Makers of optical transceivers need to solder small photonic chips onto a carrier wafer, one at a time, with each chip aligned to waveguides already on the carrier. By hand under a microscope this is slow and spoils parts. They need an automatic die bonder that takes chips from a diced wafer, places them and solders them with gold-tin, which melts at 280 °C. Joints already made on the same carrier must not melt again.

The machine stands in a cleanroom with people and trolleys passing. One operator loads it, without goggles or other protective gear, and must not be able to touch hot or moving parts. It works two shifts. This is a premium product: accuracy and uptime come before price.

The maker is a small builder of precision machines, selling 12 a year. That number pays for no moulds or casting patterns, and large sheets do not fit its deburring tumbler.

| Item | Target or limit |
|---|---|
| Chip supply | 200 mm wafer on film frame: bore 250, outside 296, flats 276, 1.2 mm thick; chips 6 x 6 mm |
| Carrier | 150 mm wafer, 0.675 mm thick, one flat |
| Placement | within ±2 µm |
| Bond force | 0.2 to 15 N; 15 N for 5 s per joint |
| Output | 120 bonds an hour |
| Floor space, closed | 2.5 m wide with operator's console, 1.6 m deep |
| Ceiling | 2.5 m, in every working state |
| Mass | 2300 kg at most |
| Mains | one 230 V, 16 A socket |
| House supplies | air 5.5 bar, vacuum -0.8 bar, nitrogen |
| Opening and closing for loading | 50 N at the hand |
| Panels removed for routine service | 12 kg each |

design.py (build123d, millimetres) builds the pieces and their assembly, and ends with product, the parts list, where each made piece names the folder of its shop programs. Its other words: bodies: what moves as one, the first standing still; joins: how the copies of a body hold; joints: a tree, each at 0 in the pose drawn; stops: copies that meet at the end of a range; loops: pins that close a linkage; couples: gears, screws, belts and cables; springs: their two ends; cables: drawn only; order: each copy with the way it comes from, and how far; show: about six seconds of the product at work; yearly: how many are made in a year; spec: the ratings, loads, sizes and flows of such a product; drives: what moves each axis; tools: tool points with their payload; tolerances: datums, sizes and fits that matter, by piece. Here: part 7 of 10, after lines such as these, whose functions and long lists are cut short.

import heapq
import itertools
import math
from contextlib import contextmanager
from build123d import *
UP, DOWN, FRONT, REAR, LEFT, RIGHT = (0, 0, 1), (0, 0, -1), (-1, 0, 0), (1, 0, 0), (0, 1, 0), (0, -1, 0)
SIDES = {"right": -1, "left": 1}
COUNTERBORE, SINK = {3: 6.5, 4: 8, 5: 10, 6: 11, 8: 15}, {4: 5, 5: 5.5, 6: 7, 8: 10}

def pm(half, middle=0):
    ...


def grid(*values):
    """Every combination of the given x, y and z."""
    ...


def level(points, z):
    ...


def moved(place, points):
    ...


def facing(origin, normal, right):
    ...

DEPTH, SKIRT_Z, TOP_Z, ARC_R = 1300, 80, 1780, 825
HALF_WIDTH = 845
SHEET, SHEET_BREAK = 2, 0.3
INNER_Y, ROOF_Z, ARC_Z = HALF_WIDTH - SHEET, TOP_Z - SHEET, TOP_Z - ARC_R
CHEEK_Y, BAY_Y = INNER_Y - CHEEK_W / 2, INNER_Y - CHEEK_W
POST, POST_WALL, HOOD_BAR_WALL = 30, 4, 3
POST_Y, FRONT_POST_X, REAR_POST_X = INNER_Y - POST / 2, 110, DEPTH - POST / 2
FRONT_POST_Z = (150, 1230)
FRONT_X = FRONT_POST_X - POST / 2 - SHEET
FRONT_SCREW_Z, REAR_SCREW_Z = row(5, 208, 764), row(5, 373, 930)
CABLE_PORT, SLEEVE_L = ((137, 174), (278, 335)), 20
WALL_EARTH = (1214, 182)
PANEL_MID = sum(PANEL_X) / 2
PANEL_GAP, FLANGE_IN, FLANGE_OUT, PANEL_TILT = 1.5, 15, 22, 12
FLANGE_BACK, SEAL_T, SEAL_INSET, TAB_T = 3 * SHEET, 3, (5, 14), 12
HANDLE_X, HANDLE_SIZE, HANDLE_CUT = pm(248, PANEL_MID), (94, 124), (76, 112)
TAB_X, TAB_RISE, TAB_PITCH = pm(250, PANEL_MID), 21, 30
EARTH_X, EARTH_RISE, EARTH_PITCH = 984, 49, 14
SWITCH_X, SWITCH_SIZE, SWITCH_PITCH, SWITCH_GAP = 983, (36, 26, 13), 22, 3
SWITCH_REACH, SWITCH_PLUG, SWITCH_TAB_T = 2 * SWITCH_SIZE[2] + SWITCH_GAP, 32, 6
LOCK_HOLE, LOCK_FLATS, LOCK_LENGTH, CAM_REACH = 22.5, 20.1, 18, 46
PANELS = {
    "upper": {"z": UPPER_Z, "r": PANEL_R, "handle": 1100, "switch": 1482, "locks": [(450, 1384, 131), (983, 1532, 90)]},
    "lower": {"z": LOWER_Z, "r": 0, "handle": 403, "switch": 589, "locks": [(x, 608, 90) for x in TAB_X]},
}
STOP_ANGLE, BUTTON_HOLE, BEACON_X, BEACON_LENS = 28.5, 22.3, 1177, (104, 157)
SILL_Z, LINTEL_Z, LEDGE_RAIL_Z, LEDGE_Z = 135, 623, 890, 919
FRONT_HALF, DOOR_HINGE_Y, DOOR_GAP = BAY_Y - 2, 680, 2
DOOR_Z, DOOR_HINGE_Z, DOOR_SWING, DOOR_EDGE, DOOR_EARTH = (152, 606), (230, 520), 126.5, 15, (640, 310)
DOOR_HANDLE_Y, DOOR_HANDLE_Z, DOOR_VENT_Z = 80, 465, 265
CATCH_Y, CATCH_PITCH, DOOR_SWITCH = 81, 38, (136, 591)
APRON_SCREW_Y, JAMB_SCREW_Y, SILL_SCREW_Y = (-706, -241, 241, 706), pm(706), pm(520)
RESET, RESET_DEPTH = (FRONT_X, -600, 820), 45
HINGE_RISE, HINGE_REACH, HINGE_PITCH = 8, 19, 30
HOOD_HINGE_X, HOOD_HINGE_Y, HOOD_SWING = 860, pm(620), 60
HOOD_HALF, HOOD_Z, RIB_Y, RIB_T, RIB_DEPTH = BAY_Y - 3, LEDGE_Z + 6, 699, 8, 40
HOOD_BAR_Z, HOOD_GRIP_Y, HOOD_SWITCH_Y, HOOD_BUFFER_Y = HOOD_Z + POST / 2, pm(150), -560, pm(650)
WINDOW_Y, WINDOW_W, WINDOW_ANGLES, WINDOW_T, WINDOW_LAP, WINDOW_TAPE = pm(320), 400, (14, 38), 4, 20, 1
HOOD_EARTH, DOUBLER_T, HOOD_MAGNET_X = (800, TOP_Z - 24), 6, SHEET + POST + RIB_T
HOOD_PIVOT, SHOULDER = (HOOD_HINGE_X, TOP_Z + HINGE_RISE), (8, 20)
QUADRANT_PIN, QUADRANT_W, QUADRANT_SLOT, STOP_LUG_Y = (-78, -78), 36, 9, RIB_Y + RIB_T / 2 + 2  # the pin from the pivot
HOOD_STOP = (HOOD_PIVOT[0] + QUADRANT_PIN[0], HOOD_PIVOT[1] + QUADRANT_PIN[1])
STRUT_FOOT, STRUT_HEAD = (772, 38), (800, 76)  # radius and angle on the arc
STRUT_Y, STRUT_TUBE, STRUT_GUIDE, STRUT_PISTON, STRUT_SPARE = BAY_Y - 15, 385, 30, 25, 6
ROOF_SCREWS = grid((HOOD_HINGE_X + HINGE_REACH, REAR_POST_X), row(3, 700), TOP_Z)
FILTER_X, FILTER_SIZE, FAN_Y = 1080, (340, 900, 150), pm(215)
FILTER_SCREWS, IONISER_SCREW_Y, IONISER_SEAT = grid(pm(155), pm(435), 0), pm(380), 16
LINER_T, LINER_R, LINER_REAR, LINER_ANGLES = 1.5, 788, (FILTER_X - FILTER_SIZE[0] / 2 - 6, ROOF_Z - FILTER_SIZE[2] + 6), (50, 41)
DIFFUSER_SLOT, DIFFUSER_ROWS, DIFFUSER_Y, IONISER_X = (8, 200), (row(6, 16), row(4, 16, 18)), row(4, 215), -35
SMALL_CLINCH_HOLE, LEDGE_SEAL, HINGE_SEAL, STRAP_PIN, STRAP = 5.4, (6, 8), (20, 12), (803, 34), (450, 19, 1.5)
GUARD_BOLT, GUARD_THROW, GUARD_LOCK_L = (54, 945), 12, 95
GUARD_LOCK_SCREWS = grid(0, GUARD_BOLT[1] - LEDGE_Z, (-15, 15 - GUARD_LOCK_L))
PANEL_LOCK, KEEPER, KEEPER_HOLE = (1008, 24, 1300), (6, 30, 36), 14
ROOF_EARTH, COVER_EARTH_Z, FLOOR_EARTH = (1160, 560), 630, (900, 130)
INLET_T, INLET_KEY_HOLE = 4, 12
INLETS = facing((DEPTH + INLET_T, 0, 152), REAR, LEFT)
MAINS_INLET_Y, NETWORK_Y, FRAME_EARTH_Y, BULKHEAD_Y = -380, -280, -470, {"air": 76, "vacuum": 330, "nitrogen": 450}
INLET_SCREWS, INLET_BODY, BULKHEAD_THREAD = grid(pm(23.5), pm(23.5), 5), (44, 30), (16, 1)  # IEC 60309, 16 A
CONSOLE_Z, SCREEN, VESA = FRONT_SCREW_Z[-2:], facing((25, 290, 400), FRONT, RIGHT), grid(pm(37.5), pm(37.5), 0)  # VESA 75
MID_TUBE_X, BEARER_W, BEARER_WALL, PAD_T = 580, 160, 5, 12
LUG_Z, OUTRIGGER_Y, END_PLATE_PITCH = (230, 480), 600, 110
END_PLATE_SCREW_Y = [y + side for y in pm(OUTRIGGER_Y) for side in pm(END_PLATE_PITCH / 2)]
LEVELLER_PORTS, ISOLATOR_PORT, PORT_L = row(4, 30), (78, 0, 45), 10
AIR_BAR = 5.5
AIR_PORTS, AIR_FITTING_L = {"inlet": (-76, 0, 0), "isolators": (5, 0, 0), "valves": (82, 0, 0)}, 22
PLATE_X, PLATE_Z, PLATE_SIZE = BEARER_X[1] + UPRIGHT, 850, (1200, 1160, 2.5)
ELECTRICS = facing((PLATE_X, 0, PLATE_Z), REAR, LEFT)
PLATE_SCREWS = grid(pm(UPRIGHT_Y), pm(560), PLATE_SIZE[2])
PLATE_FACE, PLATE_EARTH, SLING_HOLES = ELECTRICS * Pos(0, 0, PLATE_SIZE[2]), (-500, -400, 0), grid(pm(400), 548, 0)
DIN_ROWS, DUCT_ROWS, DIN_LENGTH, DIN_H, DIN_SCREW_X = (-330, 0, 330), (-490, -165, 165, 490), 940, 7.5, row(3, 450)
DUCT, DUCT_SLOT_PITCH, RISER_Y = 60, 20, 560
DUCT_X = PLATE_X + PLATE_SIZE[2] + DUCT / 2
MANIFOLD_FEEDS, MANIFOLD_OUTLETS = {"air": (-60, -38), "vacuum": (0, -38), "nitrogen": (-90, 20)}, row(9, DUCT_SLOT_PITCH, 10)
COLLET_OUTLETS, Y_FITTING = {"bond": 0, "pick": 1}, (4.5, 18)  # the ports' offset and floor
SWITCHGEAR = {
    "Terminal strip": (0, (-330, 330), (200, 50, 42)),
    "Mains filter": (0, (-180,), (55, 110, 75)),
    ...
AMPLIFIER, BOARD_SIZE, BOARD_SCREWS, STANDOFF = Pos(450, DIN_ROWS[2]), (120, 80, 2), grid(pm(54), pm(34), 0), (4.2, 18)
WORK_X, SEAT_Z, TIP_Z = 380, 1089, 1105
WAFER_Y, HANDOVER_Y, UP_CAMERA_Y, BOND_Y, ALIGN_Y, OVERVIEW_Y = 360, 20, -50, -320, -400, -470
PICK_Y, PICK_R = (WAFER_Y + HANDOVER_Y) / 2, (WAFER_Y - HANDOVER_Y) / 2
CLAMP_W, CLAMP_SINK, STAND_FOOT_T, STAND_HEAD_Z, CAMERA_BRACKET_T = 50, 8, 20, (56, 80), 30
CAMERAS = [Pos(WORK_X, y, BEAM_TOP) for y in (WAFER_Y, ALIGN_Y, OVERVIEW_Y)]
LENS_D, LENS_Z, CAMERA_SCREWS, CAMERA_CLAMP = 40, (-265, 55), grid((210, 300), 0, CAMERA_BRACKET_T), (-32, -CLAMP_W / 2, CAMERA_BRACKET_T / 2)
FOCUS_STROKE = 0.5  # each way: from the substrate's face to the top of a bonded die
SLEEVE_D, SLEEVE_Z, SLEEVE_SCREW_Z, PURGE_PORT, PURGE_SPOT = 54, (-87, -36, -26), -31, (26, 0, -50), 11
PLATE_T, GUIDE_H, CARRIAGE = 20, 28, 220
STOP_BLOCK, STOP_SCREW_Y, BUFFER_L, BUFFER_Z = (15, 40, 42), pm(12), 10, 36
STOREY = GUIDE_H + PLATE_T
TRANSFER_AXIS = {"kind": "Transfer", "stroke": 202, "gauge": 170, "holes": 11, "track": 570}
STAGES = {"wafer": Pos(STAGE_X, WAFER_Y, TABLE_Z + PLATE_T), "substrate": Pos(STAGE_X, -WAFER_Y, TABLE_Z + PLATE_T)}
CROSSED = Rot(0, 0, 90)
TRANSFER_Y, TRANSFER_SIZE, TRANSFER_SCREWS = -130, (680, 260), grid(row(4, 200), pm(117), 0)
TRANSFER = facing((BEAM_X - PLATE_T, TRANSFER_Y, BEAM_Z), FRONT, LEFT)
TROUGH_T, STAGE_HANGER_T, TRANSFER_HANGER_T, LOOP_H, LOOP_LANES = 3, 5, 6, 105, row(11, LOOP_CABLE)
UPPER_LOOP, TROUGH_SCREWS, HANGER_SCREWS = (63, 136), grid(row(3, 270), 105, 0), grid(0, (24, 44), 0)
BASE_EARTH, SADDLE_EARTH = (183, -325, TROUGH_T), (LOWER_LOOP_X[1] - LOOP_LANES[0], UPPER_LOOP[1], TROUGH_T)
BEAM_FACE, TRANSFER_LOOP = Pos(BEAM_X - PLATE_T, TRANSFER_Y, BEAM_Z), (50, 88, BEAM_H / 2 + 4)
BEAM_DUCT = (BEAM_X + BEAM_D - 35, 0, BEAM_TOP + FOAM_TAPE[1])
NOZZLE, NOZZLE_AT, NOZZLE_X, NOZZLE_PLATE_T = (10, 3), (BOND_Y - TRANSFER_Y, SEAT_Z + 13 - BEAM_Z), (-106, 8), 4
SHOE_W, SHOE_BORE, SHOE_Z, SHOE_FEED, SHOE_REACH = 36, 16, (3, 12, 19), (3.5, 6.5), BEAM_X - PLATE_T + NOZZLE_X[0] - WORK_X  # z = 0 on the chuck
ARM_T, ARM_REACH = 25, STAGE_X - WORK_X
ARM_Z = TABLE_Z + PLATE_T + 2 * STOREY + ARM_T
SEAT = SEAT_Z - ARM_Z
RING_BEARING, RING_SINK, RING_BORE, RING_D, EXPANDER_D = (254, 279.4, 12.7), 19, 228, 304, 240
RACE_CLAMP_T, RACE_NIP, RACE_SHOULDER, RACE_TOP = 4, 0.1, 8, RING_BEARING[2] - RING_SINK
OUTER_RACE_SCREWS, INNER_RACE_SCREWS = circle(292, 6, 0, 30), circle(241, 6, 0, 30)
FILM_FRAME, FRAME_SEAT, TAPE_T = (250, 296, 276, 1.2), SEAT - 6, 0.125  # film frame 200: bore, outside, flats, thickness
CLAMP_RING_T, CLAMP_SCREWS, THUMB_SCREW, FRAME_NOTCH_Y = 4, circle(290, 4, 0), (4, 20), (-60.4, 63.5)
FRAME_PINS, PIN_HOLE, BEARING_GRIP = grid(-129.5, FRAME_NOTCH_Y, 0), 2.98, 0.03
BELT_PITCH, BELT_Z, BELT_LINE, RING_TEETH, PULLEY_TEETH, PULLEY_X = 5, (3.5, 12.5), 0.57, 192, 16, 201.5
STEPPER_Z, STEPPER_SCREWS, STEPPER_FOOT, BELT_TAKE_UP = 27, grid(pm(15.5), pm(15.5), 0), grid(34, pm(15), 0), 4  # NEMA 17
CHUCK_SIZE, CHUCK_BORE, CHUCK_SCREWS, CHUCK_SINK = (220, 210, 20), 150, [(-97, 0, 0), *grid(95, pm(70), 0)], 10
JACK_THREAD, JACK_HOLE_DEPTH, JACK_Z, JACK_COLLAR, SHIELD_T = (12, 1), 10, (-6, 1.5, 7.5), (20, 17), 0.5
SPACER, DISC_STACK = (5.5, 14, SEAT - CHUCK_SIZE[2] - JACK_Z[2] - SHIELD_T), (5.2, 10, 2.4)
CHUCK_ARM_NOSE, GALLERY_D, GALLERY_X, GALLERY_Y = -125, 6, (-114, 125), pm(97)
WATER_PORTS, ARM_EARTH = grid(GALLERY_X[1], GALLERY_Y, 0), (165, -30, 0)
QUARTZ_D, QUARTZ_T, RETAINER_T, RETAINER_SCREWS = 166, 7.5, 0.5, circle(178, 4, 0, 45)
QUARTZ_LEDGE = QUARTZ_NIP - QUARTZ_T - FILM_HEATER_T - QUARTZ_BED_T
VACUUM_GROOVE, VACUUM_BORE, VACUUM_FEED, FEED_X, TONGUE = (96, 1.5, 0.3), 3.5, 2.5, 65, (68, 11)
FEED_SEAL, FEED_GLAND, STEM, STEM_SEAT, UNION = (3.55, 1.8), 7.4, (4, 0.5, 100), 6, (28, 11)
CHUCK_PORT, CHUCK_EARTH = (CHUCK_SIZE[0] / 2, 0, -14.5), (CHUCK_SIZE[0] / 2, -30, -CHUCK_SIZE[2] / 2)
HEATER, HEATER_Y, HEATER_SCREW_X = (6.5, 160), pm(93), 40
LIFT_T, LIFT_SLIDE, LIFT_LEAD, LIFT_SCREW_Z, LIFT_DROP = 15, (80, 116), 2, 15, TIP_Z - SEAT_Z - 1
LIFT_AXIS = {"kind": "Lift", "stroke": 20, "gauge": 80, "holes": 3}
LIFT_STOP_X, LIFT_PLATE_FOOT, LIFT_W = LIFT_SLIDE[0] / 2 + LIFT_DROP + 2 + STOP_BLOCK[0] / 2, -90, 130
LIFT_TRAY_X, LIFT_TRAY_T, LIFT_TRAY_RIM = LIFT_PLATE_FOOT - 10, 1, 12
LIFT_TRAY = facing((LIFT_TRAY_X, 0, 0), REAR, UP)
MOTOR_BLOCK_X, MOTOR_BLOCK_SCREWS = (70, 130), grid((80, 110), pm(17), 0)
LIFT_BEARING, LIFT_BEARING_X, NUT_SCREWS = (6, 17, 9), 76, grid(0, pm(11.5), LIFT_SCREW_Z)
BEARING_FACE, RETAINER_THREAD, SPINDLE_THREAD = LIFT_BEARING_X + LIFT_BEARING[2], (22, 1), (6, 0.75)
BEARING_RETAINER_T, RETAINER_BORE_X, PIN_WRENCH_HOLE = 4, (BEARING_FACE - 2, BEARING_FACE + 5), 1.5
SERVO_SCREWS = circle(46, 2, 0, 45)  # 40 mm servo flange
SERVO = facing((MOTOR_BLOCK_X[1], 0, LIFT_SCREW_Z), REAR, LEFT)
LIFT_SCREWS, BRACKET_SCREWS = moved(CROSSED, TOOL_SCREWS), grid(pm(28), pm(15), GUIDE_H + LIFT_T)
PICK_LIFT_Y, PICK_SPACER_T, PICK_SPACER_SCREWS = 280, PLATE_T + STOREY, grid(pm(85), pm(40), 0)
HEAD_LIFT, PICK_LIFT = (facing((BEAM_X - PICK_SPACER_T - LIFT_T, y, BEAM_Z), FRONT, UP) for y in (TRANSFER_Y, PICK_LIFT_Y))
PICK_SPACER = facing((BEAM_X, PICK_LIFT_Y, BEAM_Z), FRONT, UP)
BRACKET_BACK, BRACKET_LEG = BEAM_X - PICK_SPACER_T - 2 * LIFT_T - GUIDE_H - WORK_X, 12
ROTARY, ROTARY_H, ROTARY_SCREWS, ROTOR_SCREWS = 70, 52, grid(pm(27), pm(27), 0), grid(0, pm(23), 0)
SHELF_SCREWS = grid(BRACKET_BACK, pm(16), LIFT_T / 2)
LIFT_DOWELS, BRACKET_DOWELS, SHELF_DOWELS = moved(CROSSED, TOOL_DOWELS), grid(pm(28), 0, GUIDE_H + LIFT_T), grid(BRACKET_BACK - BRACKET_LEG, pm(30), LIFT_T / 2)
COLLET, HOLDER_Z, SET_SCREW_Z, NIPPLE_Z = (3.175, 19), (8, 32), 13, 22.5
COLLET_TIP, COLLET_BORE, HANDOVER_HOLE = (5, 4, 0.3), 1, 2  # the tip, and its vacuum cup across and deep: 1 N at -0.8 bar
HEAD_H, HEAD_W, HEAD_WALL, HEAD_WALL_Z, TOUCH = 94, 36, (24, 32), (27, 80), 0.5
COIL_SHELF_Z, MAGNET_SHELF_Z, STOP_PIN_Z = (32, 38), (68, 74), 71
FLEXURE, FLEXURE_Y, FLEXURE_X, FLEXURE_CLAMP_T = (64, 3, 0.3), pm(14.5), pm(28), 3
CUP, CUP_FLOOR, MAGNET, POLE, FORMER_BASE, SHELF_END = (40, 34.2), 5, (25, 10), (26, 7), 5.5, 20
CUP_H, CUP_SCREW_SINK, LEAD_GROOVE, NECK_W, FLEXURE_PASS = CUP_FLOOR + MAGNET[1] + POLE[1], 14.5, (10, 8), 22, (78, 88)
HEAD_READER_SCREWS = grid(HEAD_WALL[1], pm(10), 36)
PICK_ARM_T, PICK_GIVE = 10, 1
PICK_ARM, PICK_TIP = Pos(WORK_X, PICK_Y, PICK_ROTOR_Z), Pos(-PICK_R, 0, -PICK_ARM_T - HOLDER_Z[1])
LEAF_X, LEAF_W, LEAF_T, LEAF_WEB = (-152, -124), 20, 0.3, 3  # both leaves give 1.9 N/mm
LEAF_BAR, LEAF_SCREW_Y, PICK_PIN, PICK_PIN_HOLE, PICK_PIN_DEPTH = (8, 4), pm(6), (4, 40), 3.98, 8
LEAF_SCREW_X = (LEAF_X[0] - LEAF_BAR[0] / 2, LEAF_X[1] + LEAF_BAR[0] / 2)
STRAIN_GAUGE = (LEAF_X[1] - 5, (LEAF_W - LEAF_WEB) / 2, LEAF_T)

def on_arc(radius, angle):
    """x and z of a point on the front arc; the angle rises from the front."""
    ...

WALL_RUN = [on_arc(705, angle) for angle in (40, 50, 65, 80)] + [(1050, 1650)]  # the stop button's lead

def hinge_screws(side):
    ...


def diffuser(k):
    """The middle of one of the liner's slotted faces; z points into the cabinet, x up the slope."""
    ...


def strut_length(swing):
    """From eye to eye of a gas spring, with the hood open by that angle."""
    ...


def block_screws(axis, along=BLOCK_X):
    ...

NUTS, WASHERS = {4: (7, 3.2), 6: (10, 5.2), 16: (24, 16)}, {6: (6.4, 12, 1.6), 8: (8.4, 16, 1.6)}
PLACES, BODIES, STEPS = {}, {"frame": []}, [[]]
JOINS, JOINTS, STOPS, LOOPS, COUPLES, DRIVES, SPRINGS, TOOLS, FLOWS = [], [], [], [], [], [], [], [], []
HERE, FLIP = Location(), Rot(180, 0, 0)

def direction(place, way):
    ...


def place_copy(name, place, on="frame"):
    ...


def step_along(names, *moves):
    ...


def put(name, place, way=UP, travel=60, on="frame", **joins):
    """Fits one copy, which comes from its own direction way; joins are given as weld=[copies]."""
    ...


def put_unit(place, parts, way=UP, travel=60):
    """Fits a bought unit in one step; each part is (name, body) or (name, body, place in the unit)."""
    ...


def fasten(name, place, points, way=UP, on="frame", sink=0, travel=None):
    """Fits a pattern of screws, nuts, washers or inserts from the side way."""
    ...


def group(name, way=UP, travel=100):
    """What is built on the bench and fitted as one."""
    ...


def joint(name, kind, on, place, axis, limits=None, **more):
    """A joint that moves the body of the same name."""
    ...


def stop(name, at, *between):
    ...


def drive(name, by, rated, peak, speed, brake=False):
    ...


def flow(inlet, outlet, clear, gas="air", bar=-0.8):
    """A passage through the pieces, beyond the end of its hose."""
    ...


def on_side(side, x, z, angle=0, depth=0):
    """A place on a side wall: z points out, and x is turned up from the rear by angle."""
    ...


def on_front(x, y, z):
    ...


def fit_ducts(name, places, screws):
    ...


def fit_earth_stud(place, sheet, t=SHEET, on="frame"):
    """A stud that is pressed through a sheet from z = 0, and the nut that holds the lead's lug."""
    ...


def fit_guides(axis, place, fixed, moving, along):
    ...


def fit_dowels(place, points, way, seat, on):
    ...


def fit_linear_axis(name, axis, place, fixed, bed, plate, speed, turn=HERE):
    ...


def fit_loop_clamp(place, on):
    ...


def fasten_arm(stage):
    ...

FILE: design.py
def fit_wafer_ring():
    at, table, turn, rotor = Pos(WORK_X, WAFER_Y, ARM_Z), "wafer x", "wafer turn", "wafer pulley"
    over, under = at * Pos(0, 0, RACE_TOP), at * Pos(0, 0, -RING_SINK) * FLIP
    with group("wafer ring"):
        arm = put("Wafer arm", at, on=table)
        outer, inner = put_unit(at * Pos(0, 0, -RING_SINK), [("Ring bearing outer", table), ("Ring bearing inner", turn)], travel=70)
        JOINS.append([outer, arm, "press"])
        put("Outer race clamp", over, on=table)
        fasten("Thread lock screw M4x12", over, level(OUTER_RACE_SCREWS, RACE_CLAMP_T), on=table)
        mount = put("Wafer mount", at, travel=70, on=turn, press=inner)
        put("Inner race clamp", under, on=turn)
        fasten("Thread lock screw M4x12", under, level(INNER_RACE_SCREWS, RACE_CLAMP_T), on=turn)
    fasten_arm("wafer")
    put("Expander ring", at, on=turn, press=mount)
    for pin in level(FRAME_PINS, FRAME_SEAT - 6):
        put("Frame pin", at * Pos(*pin), on=turn, press=mount)
    motor = at * Pos(PULLEY_X, 0)
    with group("wafer turn drive", UP, 30):
        put("Stepper bracket", motor, on=table)
        stepper = put_unit(motor * Pos(0, 0, STEPPER_Z), [("Stepper case", table), ("Stepper shaft", rotor)])
        fasten("Cap screw M3x10", motor, level(STEPPER_SCREWS, STEPPER_Z - 6), DOWN, table)
        pulley = put("Belt pulley", motor, DOWN, on=rotor)
        fasten("Set screw M3x4", motor, [(0, 6, 17)], LEFT, rotor)
    fasten("Cap screw M5x30", motor, level(STEPPER_FOOT, STEPPER_Z), on=table, sink=SINK[5])
    belt = place_copy("Toothed belt", at, table)
    STEPS[-1].append({"put": [belt], "in_place": "wound"})
    with group("framed wafer", UP, 20):
        tape = put("Dicing tape", at * Pos(0, 0, FRAME_SEAT), on=turn)
        put("Film frame", at * Pos(0, 0, FRAME_SEAT), on=turn, glue=tape)
        put("Diced wafer", at * Pos(0, 0, SEAT + TAPE_T), on=turn, glue=tape)
    clamp = at * Pos(0, 0, FRAME_SEAT + FILM_FRAME[3])
    put("Clamp ring", clamp, on=turn)
    fasten("Thumb screw", clamp, level(CLAMP_SCREWS, CLAMP_RING_T), on=turn, travel=15)
    joint(turn, "hinge", table, at, UP, pm(180))
    joint(rotor, "hinge", table, motor * Pos(0, 0, STEPPER_Z), UP)
    COUPLES.append({"follows": rotor, "drive": turn, "between": [pulley, mount], "belt": belt})
    drive(turn, stepper, 3.5, 4.6, 90)
    TOOLS.append({"on": mount, "at": [WORK_X, WAFER_Y, SEAT_Z], "payload_kg": 0.5})


def fit_chuck():
    at, table = Pos(WORK_X, -WAFER_Y, ARM_Z), "substrate x"
    top, elbows = at * Pos(0, 0, SEAT), [at * Pos(*port) for port in WATER_PORTS]
    arm = put("Chuck arm", at, travel=80, on=table)
    fasten_arm("substrate")
    for mouths, way in ((grid(CHUCK_ARM_NOSE, GALLERY_Y), FRONT), ([(GALLERY_X[0], -CARRIAGE / 2)], RIGHT)):
        JOINS.extend([plug, arm, "press"] for plug in fasten("Gallery plug", at, level(mouths, -ARM_T / 2), way, table, travel=10))
    for elbow in elbows:
        put("Elbow fitting", elbow, travel=10, on=table)
    flow(*[elbow * Pos(3, 0, 7) for elbow in elbows], 2, "water", 2)
    fasten("Chuck earth screw", at, [ARM_EARTH], on=table, travel=12)
    fasten("Chuck earth screw", STAGES["substrate"], [BASE_EARTH], travel=12)
    fasten("Chuck earth screw", STAGES["substrate"] * Pos(0, 0, STOREY), [SADDLE_EARTH], on="substrate y", travel=12)
    fasten("Jack bush", at, CHUCK_SCREWS, on=table, travel=20)
    put("Heat shield", at * Pos(0, 0, JACK_Z[2]), on=table)
    fasten("Chuck spacer", at, level(CHUCK_SCREWS, JACK_Z[2] + SHIELD_T), on=table, travel=20)
    chuck = put("Heated chuck", top, on=table)
    fasten("Disc washers", top, CHUCK_SCREWS, on=table, sink=CHUCK_SINK, travel=15)
    fasten("Cap screw M5x60", top, CHUCK_SCREWS, on=table, sink=CHUCK_SINK - DISC_STACK[2])
    fasten("Cartridge heater", top, grid(0, HEATER_Y, -CHUCK_SIZE[2] / 2), FRONT, table, travel=200)
    fasten("Set screw M3x4", top, grid(HEATER_SCREW_X, HEATER_Y, (HEATER[0] - CHUCK_SIZE[2]) / 2 + 4), on=table, travel=10)
    put("Window bed", top * Pos(0, 0, QUARTZ_LEDGE), on=table)
    put("Window heater", top * Pos(0, 0, -QUARTZ_T), on=table)
    put("Feed seal", top * Pos(FEED_X, 0, (QUARTZ_LEDGE - QUARTZ_T) / 2), travel=15, on=table)
    window = put("Chuck window", top, on=table)
    put("Window seal", top * Pos(0, 0, -QUARTZ_T / 2), travel=10, on=table, press=chuck)  # held by its squeeze alone
    put("Window retainer", top, on=table)
    fasten("Button screw M3x6", top, level(RETAINER_SCREWS, RETAINER_T), on=table)
    fasten("Chuck earth screw", top, [CHUCK_EARTH], REAR, table, travel=12)
    port = top * facing(CHUCK_PORT, REAR, LEFT)
    stem = put("Vacuum stem", port * Pos(0, 0, STEM_SEAT), travel=15, on=table, crimp=put("Compression fitting", port, travel=10, on=table))
    put("Hose union", port * Pos(0, 0, STEM_SEAT + STEM[2] - UNION[1]), travel=15, on=table, crimp=stem)
    flow(top * Pos(FEED_X, 0, -1), port * Pos(0, 0, STEM_SEAT + STEM[2] + 3), 2)
    put("Substrate wafer", top, on=table, rests=window)
    TOOLS.append({"on": window, "at": [WORK_X, -WAFER_Y, SEAT_Z], "payload_kg": 2})


def fit_lift(name, place, fixed, seat):
    """Its stop screw is set for the die, so that the slide lands before the collet's give is used up."""
    fit_dowels(place, level(LIFT_DOWELS, -LIFT_T), UP, seat, fixed)
    screw, along = name + " screw", place * facing((0, 0, LIFT_SCREW_Z), REAR, LEFT)
    with group(name, FRONT):
        put("Lift plate", place, on=fixed)
        fit_guides(LIFT_AXIS, place, fixed, name, 0)
        slide = put("Lift slide", place, on=name)
        fasten("Cap screw M4x16", place, level(block_screws(LIFT_AXIS, 0), GUIDE_H + LIFT_T), on=name, sink=SINK[4])
        fit_dowels(place, BRACKET_DOWELS, UP, slide, name)
        block = put("Motor block", place, on=fixed)
        fasten("Cap screw M4x16", place, level(MOTOR_BLOCK_SCREWS, -LIFT_T), DOWN, fixed, sink=SINK[4])
        outer, inner = put_unit(along * Pos(0, 0, LIFT_BEARING_X), [("Lift bearing outer", fixed), ("Lift bearing inner", screw)])
        spindle, nut = put_unit(along, [("Ball screw", screw), ("Ball nut", name)], DOWN, 200)
        fasten("Cap screw M3x10", place, NUT_SCREWS, FRONT, name, sink=-4)
        put("Thread lock nut M6x0.75", along * Pos(0, 0, BEARING_FACE), on=screw)
        put("Bearing retainer", along * Pos(0, 0, BEARING_FACE), on=fixed)
        coupling = put("Shaft coupling", along * Pos(0, 0, RETAINER_BORE_X[1] + 1), on=screw, clamp=spindle)
        motor = put_unit(place * SERVO, [("Servo case", fixed), ("Servo shaft", screw)])
        fasten("Cap screw M4x12", place * SERVO, level(SERVO_SCREWS, 5), on=fixed)
        upper = fasten("End buffer", place, [(MOTOR_BLOCK_X[0], 0, BUFFER_Z)], FRONT, fixed, travel=10)[0]
        put("Lift tray", place * LIFT_TRAY, REAR, on=fixed)
        foot = place * Pos(-LIFT_STOP_X, 0, LIFT_TRAY_T)
        with group(name + " stop", direction(place, UP), 60):
            put("Stop block", foot, on=fixed)
            fasten("Nut M4", foot, [(-STOP_BLOCK[0] / 2, 0, BUFFER_Z)], FRONT, fixed, travel=10)
            lower = fasten("Cap screw M4x25", foot, [(LIFT_STOP_X - LIFT_SLIDE[0] / 2 - LIFT_DROP, 0, BUFFER_Z)], FRONT, fixed, sink=-25)[0]
        fasten("Cap screw M5x50", foot, grid(0, STOP_SCREW_Y, STOP_BLOCK[2]), on=fixed, sink=SINK[5])
    fasten("Cap screw M6x20", place, LIFT_SCREWS, on=fixed, sink=SINK[6])
    JOINS.extend([[outer, block, "press"], [inner, spindle, "press"], [coupling, motor[1], "clamp"]])
    ends = (-LIFT_DROP, LIFT_AXIS["stroke"])
    joint(name, "slide", fixed, place, REAR, ends)
    joint(screw, "hinge", fixed, along * Pos(0, 0, LIFT_BEARING_X), UP)
    for end, buffer in zip(ends, (lower, upper)):
        stop(name, end, slide, buffer)
    COUPLES.append({"follows": screw, "drive": name, "ratio": -360 / LIFT_LEAD, "between": [spindle, nut], "unit": True})
    drive(name, motor, 400, 1200, 100, brake=True)


def fit_rotary(name, bracket, place, lift, lift_place, swing):
    top = place * Pos(0, 0, ROTARY_H)
    with group(bracket.lower(), FRONT, 60):
        fit_dowels(top, SHELF_DOWELS, REAR, put("Rotary shelf", top, on=lift), lift)
        put(bracket, top, REAR, on=lift)
        fasten("Cap screw M6x20", top, SHELF_SCREWS, REAR, lift, sink=SINK[6])
    fasten("Cap screw M5x20", lift_place, BRACKET_SCREWS, on=lift, sink=-BRACKET_LEG)
    motor = put_unit(place, [("Rotary motor case", lift), ("Rotary motor rotor", name)], FRONT, 80)
    fasten("Cap screw M4x20", top, level(ROTARY_SCREWS, LIFT_T), on=lift)
    joint(name, "hinge", lift, place, UP, pm(swing))
    drive(name, motor, 0.4, 1.2, 360)


def fit_collet(tip, on):
    put("Collet holder", tip, DOWN, 10, on)
    collet = put("Collet", tip, DOWN, 14, on)
    fasten("Set screw M3x4", tip, [(0, -COLLET[0] / 2 - 4, SET_SCREW_Z)], RIGHT, on)
    fasten("Hose nipple", tip, [(-4.5, 0, NIPPLE_Z)], FRONT, on, travel=5)
    flow(tip * Pos(0, 0, COLLET_TIP[2]), tip * Pos(-11, 0, NIPPLE_Z), 0.8)
    TOOLS.append({"on": collet, "at": list(tip.position), "payload_kg": 0.002})


def fit_pick_arm():
    at, swing, give = PICK_ARM, "pick swing", "pick give"
    spacer = put("Pick spacer", PICK_SPACER)
    fasten("Cap screw M8x45", PICK_SPACER, level(PICK_SPACER_SCREWS, 30))
    fit_lift("pick lift", PICK_LIFT, "frame", spacer)
    fit_rotary(swing, "Pick bracket", at, "pick lift", PICK_LIFT, 90)
    with group("pick arm", FRONT):
        arm, faces = put("Pick arm", at, on=swing), (at, at * Pos(0, 0, -PICK_ARM_T) * FLIP)
        put("Hose bush", at * Pos(0, 0, -PICK_ARM_T), DOWN, on=swing, press=arm)
        pin = put("Pick pin", at * facing((LEAF_X[1] + PICK_PIN_DEPTH, 0, -PICK_ARM_T / 2), FRONT, UP), on=swing, press=arm)
        leaves = [put("Pick leaf", face, on=swing) for face in faces]
        nose = put("Pick nose", at, FRONT, on=give)
        for x, on in zip(LEAF_SCREW_X, (give, swing)):
            for bar, face in zip(("Leaf bar", "Leaf nut bar"), faces):
                put(bar, face * Pos(x, 0, LEAF_T), on=on)
            fasten("Cap screw M3x20", at, grid(x, LEAF_SCREW_Y, LEAF_T + LEAF_BAR[1]), on=on)
        put("Strain gauge", at * Pos(*STRAIN_GAUGE), on=swing, glue=leaves[0])
        fit_collet(at * PICK_TIP * Rot(0, 0, 180), give)
    fasten("Cap screw M4x16", at, level(ROTOR_SCREWS, -PICK_ARM_T), DOWN, swing)
    joint(give, "slide", swing, at * Pos(-PICK_R, 0), UP, pm(PICK_GIVE))
    for face, leaf, end in zip(faces, leaves, pm(PICK_GIVE)):
        moving_end, fixed_end = moved(face, grid(LEAF_SCREW_X, 0, LEAF_T / 2))
        SPRINGS.append({"copy": leaf, "from": [swing, fixed_end], "to": [give, moving_end]})
        stop(give, end, nose, pin)


def fit_transfer_axis():
    base, clamp, hanger = put("Transfer base", TRANSFER), BEAM_FACE * Pos(*TRANSFER_LOOP) * CROSSED, BEAM_FACE * Pos(0, TRANSFER_LOOP[1])
    put("Beam trough", BEAM_FACE, FRONT)
    with group("gas nozzle", FRONT):
        nozzle = BEAM_FACE * facing((NOZZLE_X[1], *NOZZLE_AT), REAR, LEFT)
        pipe = put("Gas nozzle", nozzle, DOWN, weld=put("Nozzle plate", BEAM_FACE))
        put("Gas shoe", Pos(WORK_X, BOND_Y, SEAT_Z), FRONT, weld=pipe)
        put("Push in fitting", nozzle, travel=10)
    flow(nozzle, Pos(WORK_X + SHOE_BORE / 2 + 1, BOND_Y, SEAT_Z + SHOE_FEED[1] + 1), 2.5, "nitrogen", 1)
    fasten("Cap screw M8x35", TRANSFER, [(u, v, TROUGH_T * (u > 0 > v) + NOZZLE_PLATE_T * (u < 0 < v)) for u, v, _ in TRANSFER_SCREWS])
    fit_loop_clamp(clamp, "frame")
    fit_linear_axis("transfer", TRANSFER_AXIS, TRANSFER, "frame", base, "Carriage", 500)
    put("Transfer hanger", hanger, FRONT, on="transfer")
    fasten("Thread lock screw M4x12", hanger, [(-STOREY - TRANSFER_HANGER_T, 0, z) for _, z, _ in HANGER_SCREWS], FRONT, "transfer")
    fit_loop_clamp(clamp * Pos(0, 0, LOOP_H), "transfer")
    duct = Pos(*BEAM_DUCT) * CROSSED
    tape = put("Mounting tape", duct, glue="Granite beam-1")
    put("Wiring duct lid", duct * Pos(0, 0, DUCT), travel=10, snap=put("Wiring duct", duct, glue=tape))


def fit_bond_head():
    fit_lift("head lift", HEAD_LIFT, "transfer", "Carriage-3")
    tip, turn, touch = Pos(WORK_X, TRANSFER_Y, TIP_Z), "head turn", "touchdown"
    fit_rotary(turn, "Head bracket", tip * Pos(0, 0, HEAD_H), "head lift", HEAD_LIFT, 180)
    with group("bond head", FRONT):
        support = put("Head support", tip, on=turn)
        seat = tip * Pos(0, 0, MAGNET_SHELF_Z[0])
        cup = put("Magnet cup", seat, DOWN, on=turn)
        fasten("Cap screw M4x16", tip, [(0, 0, HEAD_H)], on=turn, sink=CUP_SCREW_SINK)
        magnet = put("Head magnet", seat * Pos(0, 0, -CUP_FLOOR - MAGNET[1]), DOWN, on=turn, glue=cup)
        put("Pole piece", seat * Pos(0, 0, -CUP_FLOOR - MAGNET[1] - POLE[1]), DOWN, on=turn, glue=magnet)
        with group("moving body", DOWN, 60):
            body = put("Head body", tip, on=touch)
            former = put("Coil former", tip * Pos(0, 0, COIL_SHELF_Z[1]), on=touch, glue=body)
            coil = put("Voice coil", tip * Pos(0, 0, COIL_SHELF_Z[1] + FORMER_BASE), on=touch, glue=former)
            put("Head scale", tip * Pos(SHELF_END, 0, sum(COIL_SHELF_Z) / 2), REAR, on=touch, glue=body)
            fit_collet(tip, touch)
        pin = put("Stop pin", tip * facing((-12, 0, STOP_PIN_Z), FRONT, UP), on=turn, press=support)
        for face in (tip * Pos(0, 0, HEAD_WALL_Z[0]) * FLIP, tip * Pos(0, 0, HEAD_WALL_Z[1])):
            for y in FLEXURE_Y:
                flexure = put("Flexure", face * Pos(0, y), (0, math.copysign(1, y), 0), 30, turn)
                moving_end, fixed_end = moved(face, grid(FLEXURE_X, y, FLEXURE[2] / 2))
                SPRINGS.append({"copy": flexure, "from": [turn, fixed_end], "to": [touch, moving_end]})
            for x, on in zip(FLEXURE_X, (touch, turn)):
                put("Flexure clamp", face * Pos(x, 0, FLEXURE[2]), on=on)
                fasten("Cap screw M2.5x8", face, grid(x, FLEXURE_Y, FLEXURE[2] + FLEXURE_CLAMP_T), on=on)
        put("Head encoder", tip * Pos(HEAD_WALL[1], 0, HEAD_READER_SCREWS[0][2]), REAR, on=turn)
        fasten("Cap screw M2.5x8", tip, HEAD_READER_SCREWS, REAR, turn, sink=-3)
    fasten("Cap screw M4x12", tip, level(ROTOR_SCREWS, HEAD_H - 6), DOWN, turn)
    joint(touch, "slide", turn, seat, UP, pm(TOUCH))
    for end in pm(TOUCH):
        stop(touch, end, body, pin)
    drive(touch, (cup, coil), 7, 21, 20)


def fit_cameras():
    for name, at in zip(("wafer camera", "alignment camera", "overview camera"), CAMERAS):
        nose = at * Pos(0, 0, LENS_Z[0])
        with group(name, UP, 400):
            bracket = put("Camera bracket", at)
            put("Microscope tube" if name == "alignment camera" else "Macro lens", at, DOWN, 80, clamp=bracket)
            fasten("Cap screw M5x30", at, [CAMERA_CLAMP], RIGHT, sink=CLAMP_SINK)
            put("Camera", at * Pos(0, 0, LENS_Z[1]))
            if name == "alignment camera":
                piezo = put_unit(nose, [("Piezo focus case", "frame"), ("Piezo focus sleeve", "focus")], DOWN)
                put("Objective", nose * Pos(0, 0, -38), DOWN, on="focus")
                put("Objective sleeve", nose, DOWN, 70)
                fasten("Set screw M3x4", nose, [(-SLEEVE_D / 2, 0, SLEEVE_SCREW_Z)], FRONT)
                put("Elbow fitting", nose * facing(PURGE_PORT, REAR, UP), travel=10)
                joint("focus", "slide", "frame", nose, UP, pm(FOCUS_STROKE))
                for end in pm(FOCUS_STROKE):
                    stop("focus", end, *piezo)
                drive("focus", piezo, 30, 50, 5)
            else:
                put("Ring light", nose, DOWN)
        fasten("Cap screw M8x45", at, CAMERA_SCREWS)


def manifold_outlet(k):
    rail, (middle,), (_, height, _) = SWITCHGEAR["Valve manifold"]
    return DUCT_X, middle + MANIFOLD_OUTLETS[k], PLATE_Z + DIN_ROWS[rail] + height / 2


def fit_electrics():
    with group("electrical plate", REAR, 300):
        plate, board = put("Mounting plate", ELECTRICS), ELECTRICS * AMPLIFIER
        fit_earth_stud(ELECTRICS * Pos(*PLATE_EARTH), plate, PLATE_SIZE[2])
        for at in BOARD_SCREWS:
            put("Standoff", board * Pos(*at), DOWN, 25, press=plate)
        rails = [put("DIN rail", PLATE_FACE * Pos(0, y)) for y in DIN_ROWS]
        fasten("Button screw M4x8", PLATE_FACE, grid(DIN_SCREW_X, DIN_ROWS, 1))
        fit_ducts("Wiring duct", [PLATE_FACE * Pos(0, y) for y in DUCT_ROWS], DIN_SCREW_X)
        fit_ducts("Riser duct", [PLATE_FACE * Pos(side * RISER_Y, 0) * Rot(0, 0, 90 * side) for side in pm(1)], DIN_SCREW_X)
        for name, (rail, places, _) in SWITCHGEAR.items():
            for x in places:
                put(name, PLATE_FACE * Pos(x, DIN_ROWS[rail], DIN_H), snap=rails[rail])
        for k in COLLET_OUTLETS.values():
            put("Y fitting", Pos(*manifold_outlet(k)), travel=10)
        put("Amplifier board", board * Pos(0, 0, STANDOFF[1]))
        fasten("Button screw M3x6", board, level(BOARD_SCREWS, STANDOFF[1] + BOARD_SIZE[2]))
    fasten("Button screw M5x10", ELECTRICS, PLATE_SCREWS)


def fit_switch(place, name="Safety switch", on="frame", screw="Thread lock screw M4x12"):
    put(name, place, travel=15, on=on)
    fasten(screw, place, grid(pm(SWITCH_PITCH / 2), 0, SWITCH_SIZE[2]), on=on, sink=4)


def fit_switch_magnet(place, on):
    put("Switch magnet", place * Pos(0, 0, -SHEET), DOWN, on=on)
    fasten("Thread lock screw M4x12", place, grid(pm(SWITCH_PITCH / 2), 0, 0), on=on)

def fit_cabinet_frames():
    put("Sill", Pos(FRONT_POST_X, 0, SILL_Z), FRONT)
    fasten("Button screw M6x40", HERE, grid(FRONT_POST_X - POST / 2, SILL_SCREW_Y, SILL_Z), FRONT)
    with group("front frame", FRONT):
        post = put("Front post", Pos(FRONT_POST_X, -POST_Y))
        rails = [put(name, Pos(FRONT_POST_X, 0, z), LEFT, weld=post) for name, z in (("Lintel", LINTEL_Z), ("Ledge rail", LEDGE_RAIL_Z))]
        put("Front post", Pos(FRONT_POST_X, POST_Y), LEFT, weld=rails)
        tabs = [on_front(FRONT_POST_X + POST / 2, y, DOOR_SWITCH[1]) for y in pm(DOOR_SWITCH[0])]
        for tab in tabs:
            put("Switch tab", tab, DOWN, weld=rails[0])
        for k, y in enumerate(pm(POST_Y), 1):
            put("Post plug", Pos(FRONT_POST_X, y, FRONT_POST_Z[1]), press=f"Front post-{k}")
        for side, tab in zip(pm(1), tabs):
            fit_switch(tab * Rot(0, 0, 90 + 90 * side), screw="Thread lock screw M4x16")
            catch = Pos(FRONT_POST_X - POST / 2, side * CATCH_Y, LINTEL_Z - POST / 2)
            put("Magnet catch", catch, DOWN)
            fasten("Cap screw M4x12", catch, grid(10, pm(CATCH_PITCH / 2), -7), DOWN)
    fasten("Cap screw M8x20", HERE, grid(FRONT_POST_X - POST / 2, pm(POST_Y), LUG_Z), FRONT, sink=POST - POST_WALL)
    with group("rear frame", REAR, 500):
        high, hinge_x = ROOF_Z - POST / 2, HOOD_HINGE_X + HINGE_REACH
        bottom = put("Bottom rail", Pos(REAR_POST_X, 0, SKIRT_Z + POST / 2))
        top = put("Top rail", Pos(REAR_POST_X, 0, high), weld=put("Middle post", Pos(REAR_POST_X, 0), weld=bottom))
        posts = [put("Rear post", Pos(REAR_POST_X, y), REAR, weld=[bottom, top]) for y in pm(POST_Y)]
        arms = [put("Roof rail", Pos(hinge_x - POST / 2, y, high), weld=post) for y, post in zip(pm(POST_Y), posts)]
        rail = put("Hinge rail", Pos(hinge_x, 0, high), weld=arms)
        for y in pm(STOP_LUG_Y + PAD_T / 2):
            put("Stop lug", Pos(HOOD_PIVOT[0], y, HOOD_PIVOT[1]), DOWN, weld=rail)
        inlets = put("Inlet panel", INLETS, weld=[bottom, *posts])
        fit_earth_stud(INLETS * Pos(FRAME_EARTH_Y, 0) * FLIP, inlets, INLET_T)
        put("Mains inlet", INLETS * Pos(MAINS_INLET_Y, 0))
        fasten("Thread lock screw M4x10", INLETS * Pos(MAINS_INLET_Y, 0), INLET_SCREWS)
        for name, nut, y in [("Network socket", "Panel nut", NETWORK_Y), *grid("Bulkhead union", "Bulkhead nut", list(BULKHEAD_Y.values()))]:
            put(name, INLETS * Pos(y, 0))
            put(nut, INLETS * Pos(y, 0, -INLET_T), DOWN)
        flow(*[INLETS * Pos(BULKHEAD_Y["air"], 0, z) for z in pm(AIR_FITTING_L - PORT_L - 1)[::-1]], 5, "air", AIR_BAR)
    fasten("Cap screw M6x16", HERE, grid(DEPTH, END_PLATE_SCREW_Y, SKIRT_Z + POST / 2), REAR, sink=POST - POST_WALL, travel=60)


def fit_front():
    with group("front", FRONT, 150):
        panel = put("Front panel", Pos(FRONT_X, 0))
        switch = on_front(HOOD_MAGNET_X + SWITCH_REACH, HOOD_SWITCH_Y, HOOD_BAR_Z)
        put("Hood switch tab", switch, LEFT, weld=panel)
        fit_switch(switch, screw="Thread lock screw M4x16")
        put("Reset button", on_front(*RESET))
        put("Panel nut", on_front(*RESET) * Pos(0, 0, -SHEET), DOWN)
        for y in HOOD_BUFFER_Y:
            put("Hood buffer", Pos(SHEET + POST / 2, y, LEDGE_Z) * FLIP, DOWN, glue=panel)
        put("Ledge seal", Pos(0, 0, LEDGE_Z), glue=panel)
        for k, (name, side) in enumerate(SIDES.items(), 1):
            body = name + " door"
            hinges = [facing((FRONT_X, side * DOOR_HINGE_Y, z), FRONT, (0, 0, -side)) for z in DOOR_HINGE_Z]
            for hinge in hinges:
                put_unit(hinge, [("Fixed leaf", "frame"), ("Moving leaf", body)])
                fasten("Thread lock screw M6x10", hinge, level(hinge_screws(-1), -SHEET), DOWN)
            door = put(body.capitalize(), Pos(FRONT_X, 0), REAR, on=body)
            fit_earth_stud(facing((FRONT_X, side * DOOR_EARTH[0], DOOR_EARTH[1]), REAR, LEFT), door, on=body)
            for hinge in hinges:
                fasten("Thread lock screw M6x10", hinge, level(hinge_screws(1), -SHEET), DOWN, body)
            put("Recessed handle", on_front(FRONT_X, side * DOOR_HANDLE_Y, DOOR_HANDLE_Z) * Rot(0, 0, 90 - 90 * side), on=body, snap=door)
            fit_switch_magnet(on_front(FRONT_X, side * DOOR_SWITCH[0], DOOR_SWITCH[1]), body)
            joint(body, "hinge", "frame", hinges[0] * Pos(0, 0, HINGE_RISE), REAR, (0, DOOR_SWING), holds_by=[f"Magnet catch-{k}", door])
            stop(body, 0, door, f"Magnet catch-{k}")
            stop(body, DOOR_SWING, door, f"Cheek-{k}")
    fasten("Button screw M5x10", HERE, grid(FRONT_X, APRON_SCREW_Y, (LINTEL_Z, LEDGE_RAIL_Z)), FRONT)
    fasten("Button screw M5x20", HERE, grid(FRONT_X, JAMB_SCREW_Y, SILL_Z), FRONT)


def fit_earth(side, x, z, on):
    at = on_side(side, x, z)
    put("Earth terminal", at * Pos(0, 0, -SHEET), DOWN, on=on)
    fasten("Thread lock screw M4x12", at, [(-EARTH_PITCH, 0, 0)], on=on)
    fasten("Earth lock washer", at, [(0, 0, 0)], on=on, travel=10)
    fasten("Button screw M6x10", at, [(0, 0, WASHERS[6][2])], on=on)


def fit_side_wall(name, side):
    with group(name + " wall", (0, side, 0), 200):
        wall = put("Side wall", Pos(0, side * (HALF_WIDTH - SHEET / 2)))
        inward, flanges = (0, -side, 0), {}
        for kind, panel in PANELS.items():
            spacer = put(f"{kind.title()} spacer", Pos(0, side * (INNER_Y - SHEET / 2)), inward, weld=wall)  # spot welds
            flange = flanges[kind] = put(f"{kind.title()} flange", Pos(0, side * (HALF_WIDTH - FLANGE_BACK + SHEET / 2)), inward, weld=spacer)
            put("Switch bracket", on_side(side, SWITCH_X, panel["switch"], depth=SHEET), DOWN, weld=flange)
        shelf = on_side(side, PANEL_LOCK[0] + GUARD_LOCK_L / 2, PANEL_LOCK[2], 90 + 90 * side, FLANGE_BACK)
        put("Guard lock bracket", shelf, DOWN, weld=flanges["upper"])
        port = on_side(side, *(sum(s) / 2 for s in CABLE_PORT), depth=SHEET)
        sleeve = put("Cable sleeve", port, DOWN, weld=wall)
        cheek = put("Cheek", Pos(0, side * CHEEK_Y), inward, weld=wall)
        with group(name + " cheek plate", inward):
            plate = put("Cheek plate", Pos(0, side * (BAY_Y + SHEET / 2)), weld=cheek)
            put("Cheek doubler", Pos(0, side * (BAY_Y + SHEET + DOUBLER_T / 2)), (0, side, 0), weld=plate)
        put("Port brush", port, DOWN, glue=sleeve)
        for kind, flange in flanges.items():
            put(f"{kind.title()} seal", Pos(0, side * (HALF_WIDTH - FLANGE_BACK + SHEET + SEAL_T / 2)), (0, side, 0), glue=flange)
        for (x0, z0), (x1, z1) in zip(WALL_RUN[1::2], WALL_RUN[2::2]):
            put("Tie mount", on_side(side, (x0 + x1) / 2, (z0 + z1) / 2, math.degrees(math.atan2(z1 - z0, x1 - x0)), SHEET), DOWN, 15, glue=wall)
        fit_earth(side, *WALL_EARTH, "frame")
        for panel in PANELS.values():
            fit_switch(on_side(side, SWITCH_X, panel["switch"], -90, SHEET + SWITCH_REACH))
        x, z = on_arc(ARC_R, STOP_ANGLE)
        button, top = facing((x, side * CHEEK_Y, z), (x - ARC_R, 0, z - ARC_Z), LEFT), Pos(BEACON_X, side * CHEEK_Y, TOP_Z)
        put("Emergency stop button", button)
        put("Panel nut", button * Pos(0, 0, -SHEET - 0.1), DOWN)
        for kind in PANELS:
            fit_service_panel(name, side, kind)
        guard = facing((PANEL_LOCK[0], side * (HALF_WIDTH - PANEL_LOCK[1]), PANEL_LOCK[2]), FRONT, LEFT)
        fit_guard_lock(f"{name} guard lock", guard, (40, 0, 0), (0, -side * 200, 0))
    if name == "right":
        put_unit(top, grid(("Beacon base", "Beacon lens", "Beacon cap"), "frame"))
        step_along([place_copy("Panel nut", top * Pos(0, 0, -SHEET))], (0, 0, -60), (300, 0, 0))
    else:
        put("Blanking plug", top, snap=cheek)
    face = side * HALF_WIDTH
    plain = [z for z in FRONT_SCREW_Z if name == "right" or z not in CONSOLE_Z]
    fasten("Washer M8", HERE, grid(FRONT_POST_X, face, plain), (0, side, 0), travel=10)
    fasten("Button screw M8x35", HERE, grid(FRONT_POST_X, face, plain), (0, side, 0), sink=-WASHERS[8][2])
    fasten("Button screw M5x10", HERE, grid(REAR_POST_X, face, REAR_SCREW_Z), (0, side, 0))


def fit_hood_duct(skin):
    ioniser = diffuser(1) * Pos(IONISER_X, 0, LINER_T) * FLIP
    with group("hood duct", DOWN, 200):
        liner = put("Hood liner", HERE, on="hood", weld=skin)
        JOINS.extend([nut, liner, "press"] for nut in fasten("Small clinch nut", ioniser, grid(0, IONISER_SCREW_Y, LINER_T), on="hood", travel=10))
        for side in pm(1):
            put("Liner end", Pos(0, side * (FILTER_SIZE[1] + LINER_T) / 2), (0, side, 0), on="hood", weld=[liner, skin])
    put("Ioniser bar", ioniser, DOWN, on="hood")
    fasten("Cap screw M4x20", ioniser, grid(0, IONISER_SCREW_Y, -IONISER_SEAT), DOWN, "hood")


def fit_guard_lock(name, place, *moves):
    """Goes in after the guard that it holds, as its bolt stands out, and is screwed from under its shelf."""
    unit = [place_copy("Guard lock case", place), place_copy("Guard lock bolt", place, name)]
    step_along(unit, *moves)
    fasten("Button screw M5x10", place, GUARD_LOCK_SCREWS, LEFT, sink=-SHEET)
    joint(name, "slide", "frame", place, UP, (-GUARD_THROW, 0))
    for end in (-GUARD_THROW, 0):
        stop(name, end, *unit)
    drive(name, unit, 10, 25, 100)


def fit_roof_and_hood():
    put("Hinge seal", Pos(HOOD_HINGE_X + HINGE_REACH - POST / 2, 0, ROOF_Z), FRONT, glue="Hinge rail-1")
    with group("roof", UP, 200):
        roof = put("Roof", Pos(0, 0, TOP_Z))
        fit_earth_stud(Pos(*ROOF_EARTH, TOP_Z) * FLIP, roof)
        for side in pm(1):
            put("Roof seal", Pos((HOOD_HINGE_X + HINGE_REACH + REAR_POST_X) / 2, side * FRONT_HALF, TOP_Z) * Rot(0, 0, 90 - 90 * side), LEFT, glue=roof)
        put("Filter fan unit", Pos(FILTER_X, 0, ROOF_Z), DOWN)
        fasten("Button screw M5x10", Pos(FILTER_X, 0, TOP_Z), FILTER_SCREWS)
    fasten("Button screw M5x10", HERE, ROOF_SCREWS)
    hinges = [facing((HOOD_HINGE_X, y, TOP_Z), UP, LEFT) for y in HOOD_HINGE_Y]
    (x0, z0), (x1, z1) = on_arc(*STRUT_FOOT), on_arc(*STRUT_HEAD)
    struts = {name: facing((x1, side * STRUT_Y, z1), (x0 - x1, 0, z0 - z1), (z1 - z0, 0, x0 - x1)) for name, side in SIDES.items()}  # rods down
    (strap_x, strap_z), inward = on_arc(*STRAP_PIN), (0.8, 0, -0.6)
    strap, unlocked = facing((strap_x, RIB_T / 2 - RIB_Y, strap_z), LEFT, DOWN), {"guard lock": -GUARD_THROW}
    with group("hood", (-0.96, 0, 0.28), 1000):
        skin = put("Hood skin", HERE, on="hood")
        bars = [put("Hood front bar", Pos(SHEET + POST / 2, 0, HOOD_BAR_Z), REAR, on="hood", weld=skin),
                put("Hood top bar", Pos(HOOD_HINGE_X - HINGE_REACH, 0, ROOF_Z - POST / 2), DOWN, on="hood", weld=skin)]
        ribs = [put("Hood rib", Pos(0, side * RIB_Y), (0, side, 0), on="hood", weld=[skin, *bars]) for side in pm(1)]
        magnet = facing((HOOD_MAGNET_X, HOOD_SWITCH_Y, HOOD_BAR_Z), REAR, LEFT)
        put("Magnet pad", magnet, on="hood", weld=bars[0])
        fit_hood_duct(skin)
        put("Pull strap", strap, on="pull strap")
        put("Shoulder screw", strap, on="hood")
        for y in WINDOW_Y:
            put("Hood window", Pos(0, y), inward, on="hood", glue=put("Window tape", Pos(0, y), inward, on="hood", glue=skin))
        for side in pm(1):
            put("Hood seal", Pos(0, side * (BAY_Y - 10)), (0, side, 0), on="hood", glue=skin)
        fasten("Button screw M6x10", HERE, [(HOOD_EARTH[0], RIB_T / 2 - RIB_Y, HOOD_EARTH[1])], LEFT, "hood")  # earth lead
        put("Hood handle", Pos(0, 0, HOOD_BAR_Z), FRONT, on="hood")
        fasten("Cap screw M6x40", HERE, grid(SHEET + POST, HOOD_GRIP_Y, HOOD_BAR_Z), REAR, "hood")
        fit_switch(magnet, "Hood magnet", "hood", "Cap screw M4x16")
        for hinge in hinges:
            put_unit(hinge, [("Fixed leaf", "frame"), ("Moving leaf", "hood")])
            fasten("Cap screw M6x40", hinge, level(hinge_screws(1), -SHEET - POST), DOWN, "hood")
        for name, side in SIDES.items():
            put_unit(struts[name], [("Gas spring tube", f"{name} gas spring"), ("Gas spring rod", f"{name} gas spring rod")], REAR)
            fasten("Shoulder screw", HERE, [(x1, side * (RIB_Y + RIB_T / 2), z1)], (0, side, 0), "hood", travel=45)
    for hinge in hinges:
        fasten("Cap screw M6x40", hinge, level(hinge_screws(-1), -SHEET - POST), DOWN)
    joint("hood", "hinge", "frame", hinges[0] * Pos(0, 0, HINGE_RISE), REAR, (0, HOOD_SWING), holds_by=["Gas spring tube-1", "Gas spring rod-1"], after=unlocked)
    joint("pull strap", "hinge", "hood", strap, UP, slack=True)
    for (name, side), rib in zip(SIDES.items(), ribs):
        barrel, rod = f"{name} gas spring", f"{name} gas spring rod"
        foot = facing((x0, side * BAY_Y, z0), (0, -side, 0), REAR)
        step_along([place_copy("Shoulder screw", foot)], (0, -side * 60, 0), (0, 0, -185), (0, -side * 30, 0), (250, 0, 0), (0, 0, 260), (DEPTH, 0, 0))
        joint(rod, "hinge", "frame", Pos(x0, side * STRUT_Y, z0), LEFT, after=unlocked)
        joint(barrel, "slide", rod, struts[name], DOWN, (0, strut_length(HOOD_SWING) - strut_length(0)), after=unlocked)
        LOOPS.append({"between": [barrel, "hood"], "at": [x1, side * STRUT_Y, z1], "axis": LEFT})
        pin = place_copy("Shoulder screw", facing((HOOD_STOP[0], side * STOP_LUG_Y, HOOD_STOP[1]), (0, -side, 0), REAR))
        step_along([pin], (0, -side * 60, 0), (0, 0, -110), (DEPTH, 0, 0))
        stop("hood", HOOD_SWING, rib, pin)
    stop("hood", 0, bars[0], "Hood buffer-1")


def fit_service_panel(name, side, kind):
    panel, body, locks = PANELS[kind], f"{name} {kind} panel", []
    bottom, unlocked = panel["z"][0], -90 * side  # on both walls the cams open toward the front
    STEPS.append([])
    sheet = put(f"{kind.title()} panel", Pos(0, side * (HALF_WIDTH - SHEET / 2)), on=body)
    guard = {f"{name} guard lock": -GUARD_THROW} if kind == "upper" else {}
    if guard:
        put("Lock keeper", on_side(side, PANEL_LOCK[0] - 8, PANEL_LOCK[2], depth=SHEET), DOWN, on=body, weld=sheet)
    for x, angle in zip(HANDLE_X, (0, 180)):
        put("Recessed handle", on_side(side, x, panel["handle"], angle), on=body, snap=sheet)
    for x in TAB_X:
        at = on_side(side, x, bottom + TAB_RISE, 90 + 90 * side)
        tab = put("Panel tab", at * Pos(0, 0, -SHEET), DOWN, on=body)
        fasten("Thread lock screw M4x12", at, grid(pm(TAB_PITCH / 2), 0, 0), on=body)
    fit_switch_magnet(on_side(side, SWITCH_X, panel["switch"], 90), body)
    fit_earth(side, EARTH_X, bottom + EARTH_RISE, body)
    for where, (x, z, angle) in zip(("front", "rear"), panel["locks"]):
        lock, at = f"{name} {kind} {where} lock", on_side(side, x, z, angle)
        unit = put_unit(at, [("Lock housing", body, Rot(0, 0, min(0, unlocked))), ("Lock insert", lock)])
        put("Panel nut", at * Pos(0, 0, -SHEET), DOWN, on=body)
        locks.append((lock, at, unit))
    pivot, steps = Pos(PANEL_MID, side * HALF_WIDTH, bottom + PANEL_GAP), STEPS.pop()
    STEPS[-1] += [{"group": body, "steps": steps},
                  {"put": ["@" + body], "turn": {"at": list(pivot.position), "axis": [-side, 0, 0], "angle": PANEL_TILT - 2},
                   "path": [[0, 0, 24], [0, side * 200, 0]]}]
    joint(body, "hinge", "frame", pivot, (-side, 0, 0), (0, PANEL_TILT), lifts_off=True, holds_by="hand", after=guard | {lock: unlocked for lock, _, _ in locks})
    seal, flange = (f"{kind.title()} {piece}-{1 + (side > 0)}" for piece in ("seal", "flange"))
    stop(body, 0, sheet, seal)
    stop(body, PANEL_TILT, tab, flange)
    for lock, at, unit in locks:
        put("Lock cam", at, DOWN, 6, lock)
        fasten("Thread lock screw M5x10", at, [(0, 0, -LOCK_LENGTH - 3.1)], DOWN, lock)
        joint(lock, "hinge", body, at, UP, sorted((0, unlocked)), holds_by=unit)
        for end in (0, unlocked):
            stop(lock, end, *unit)
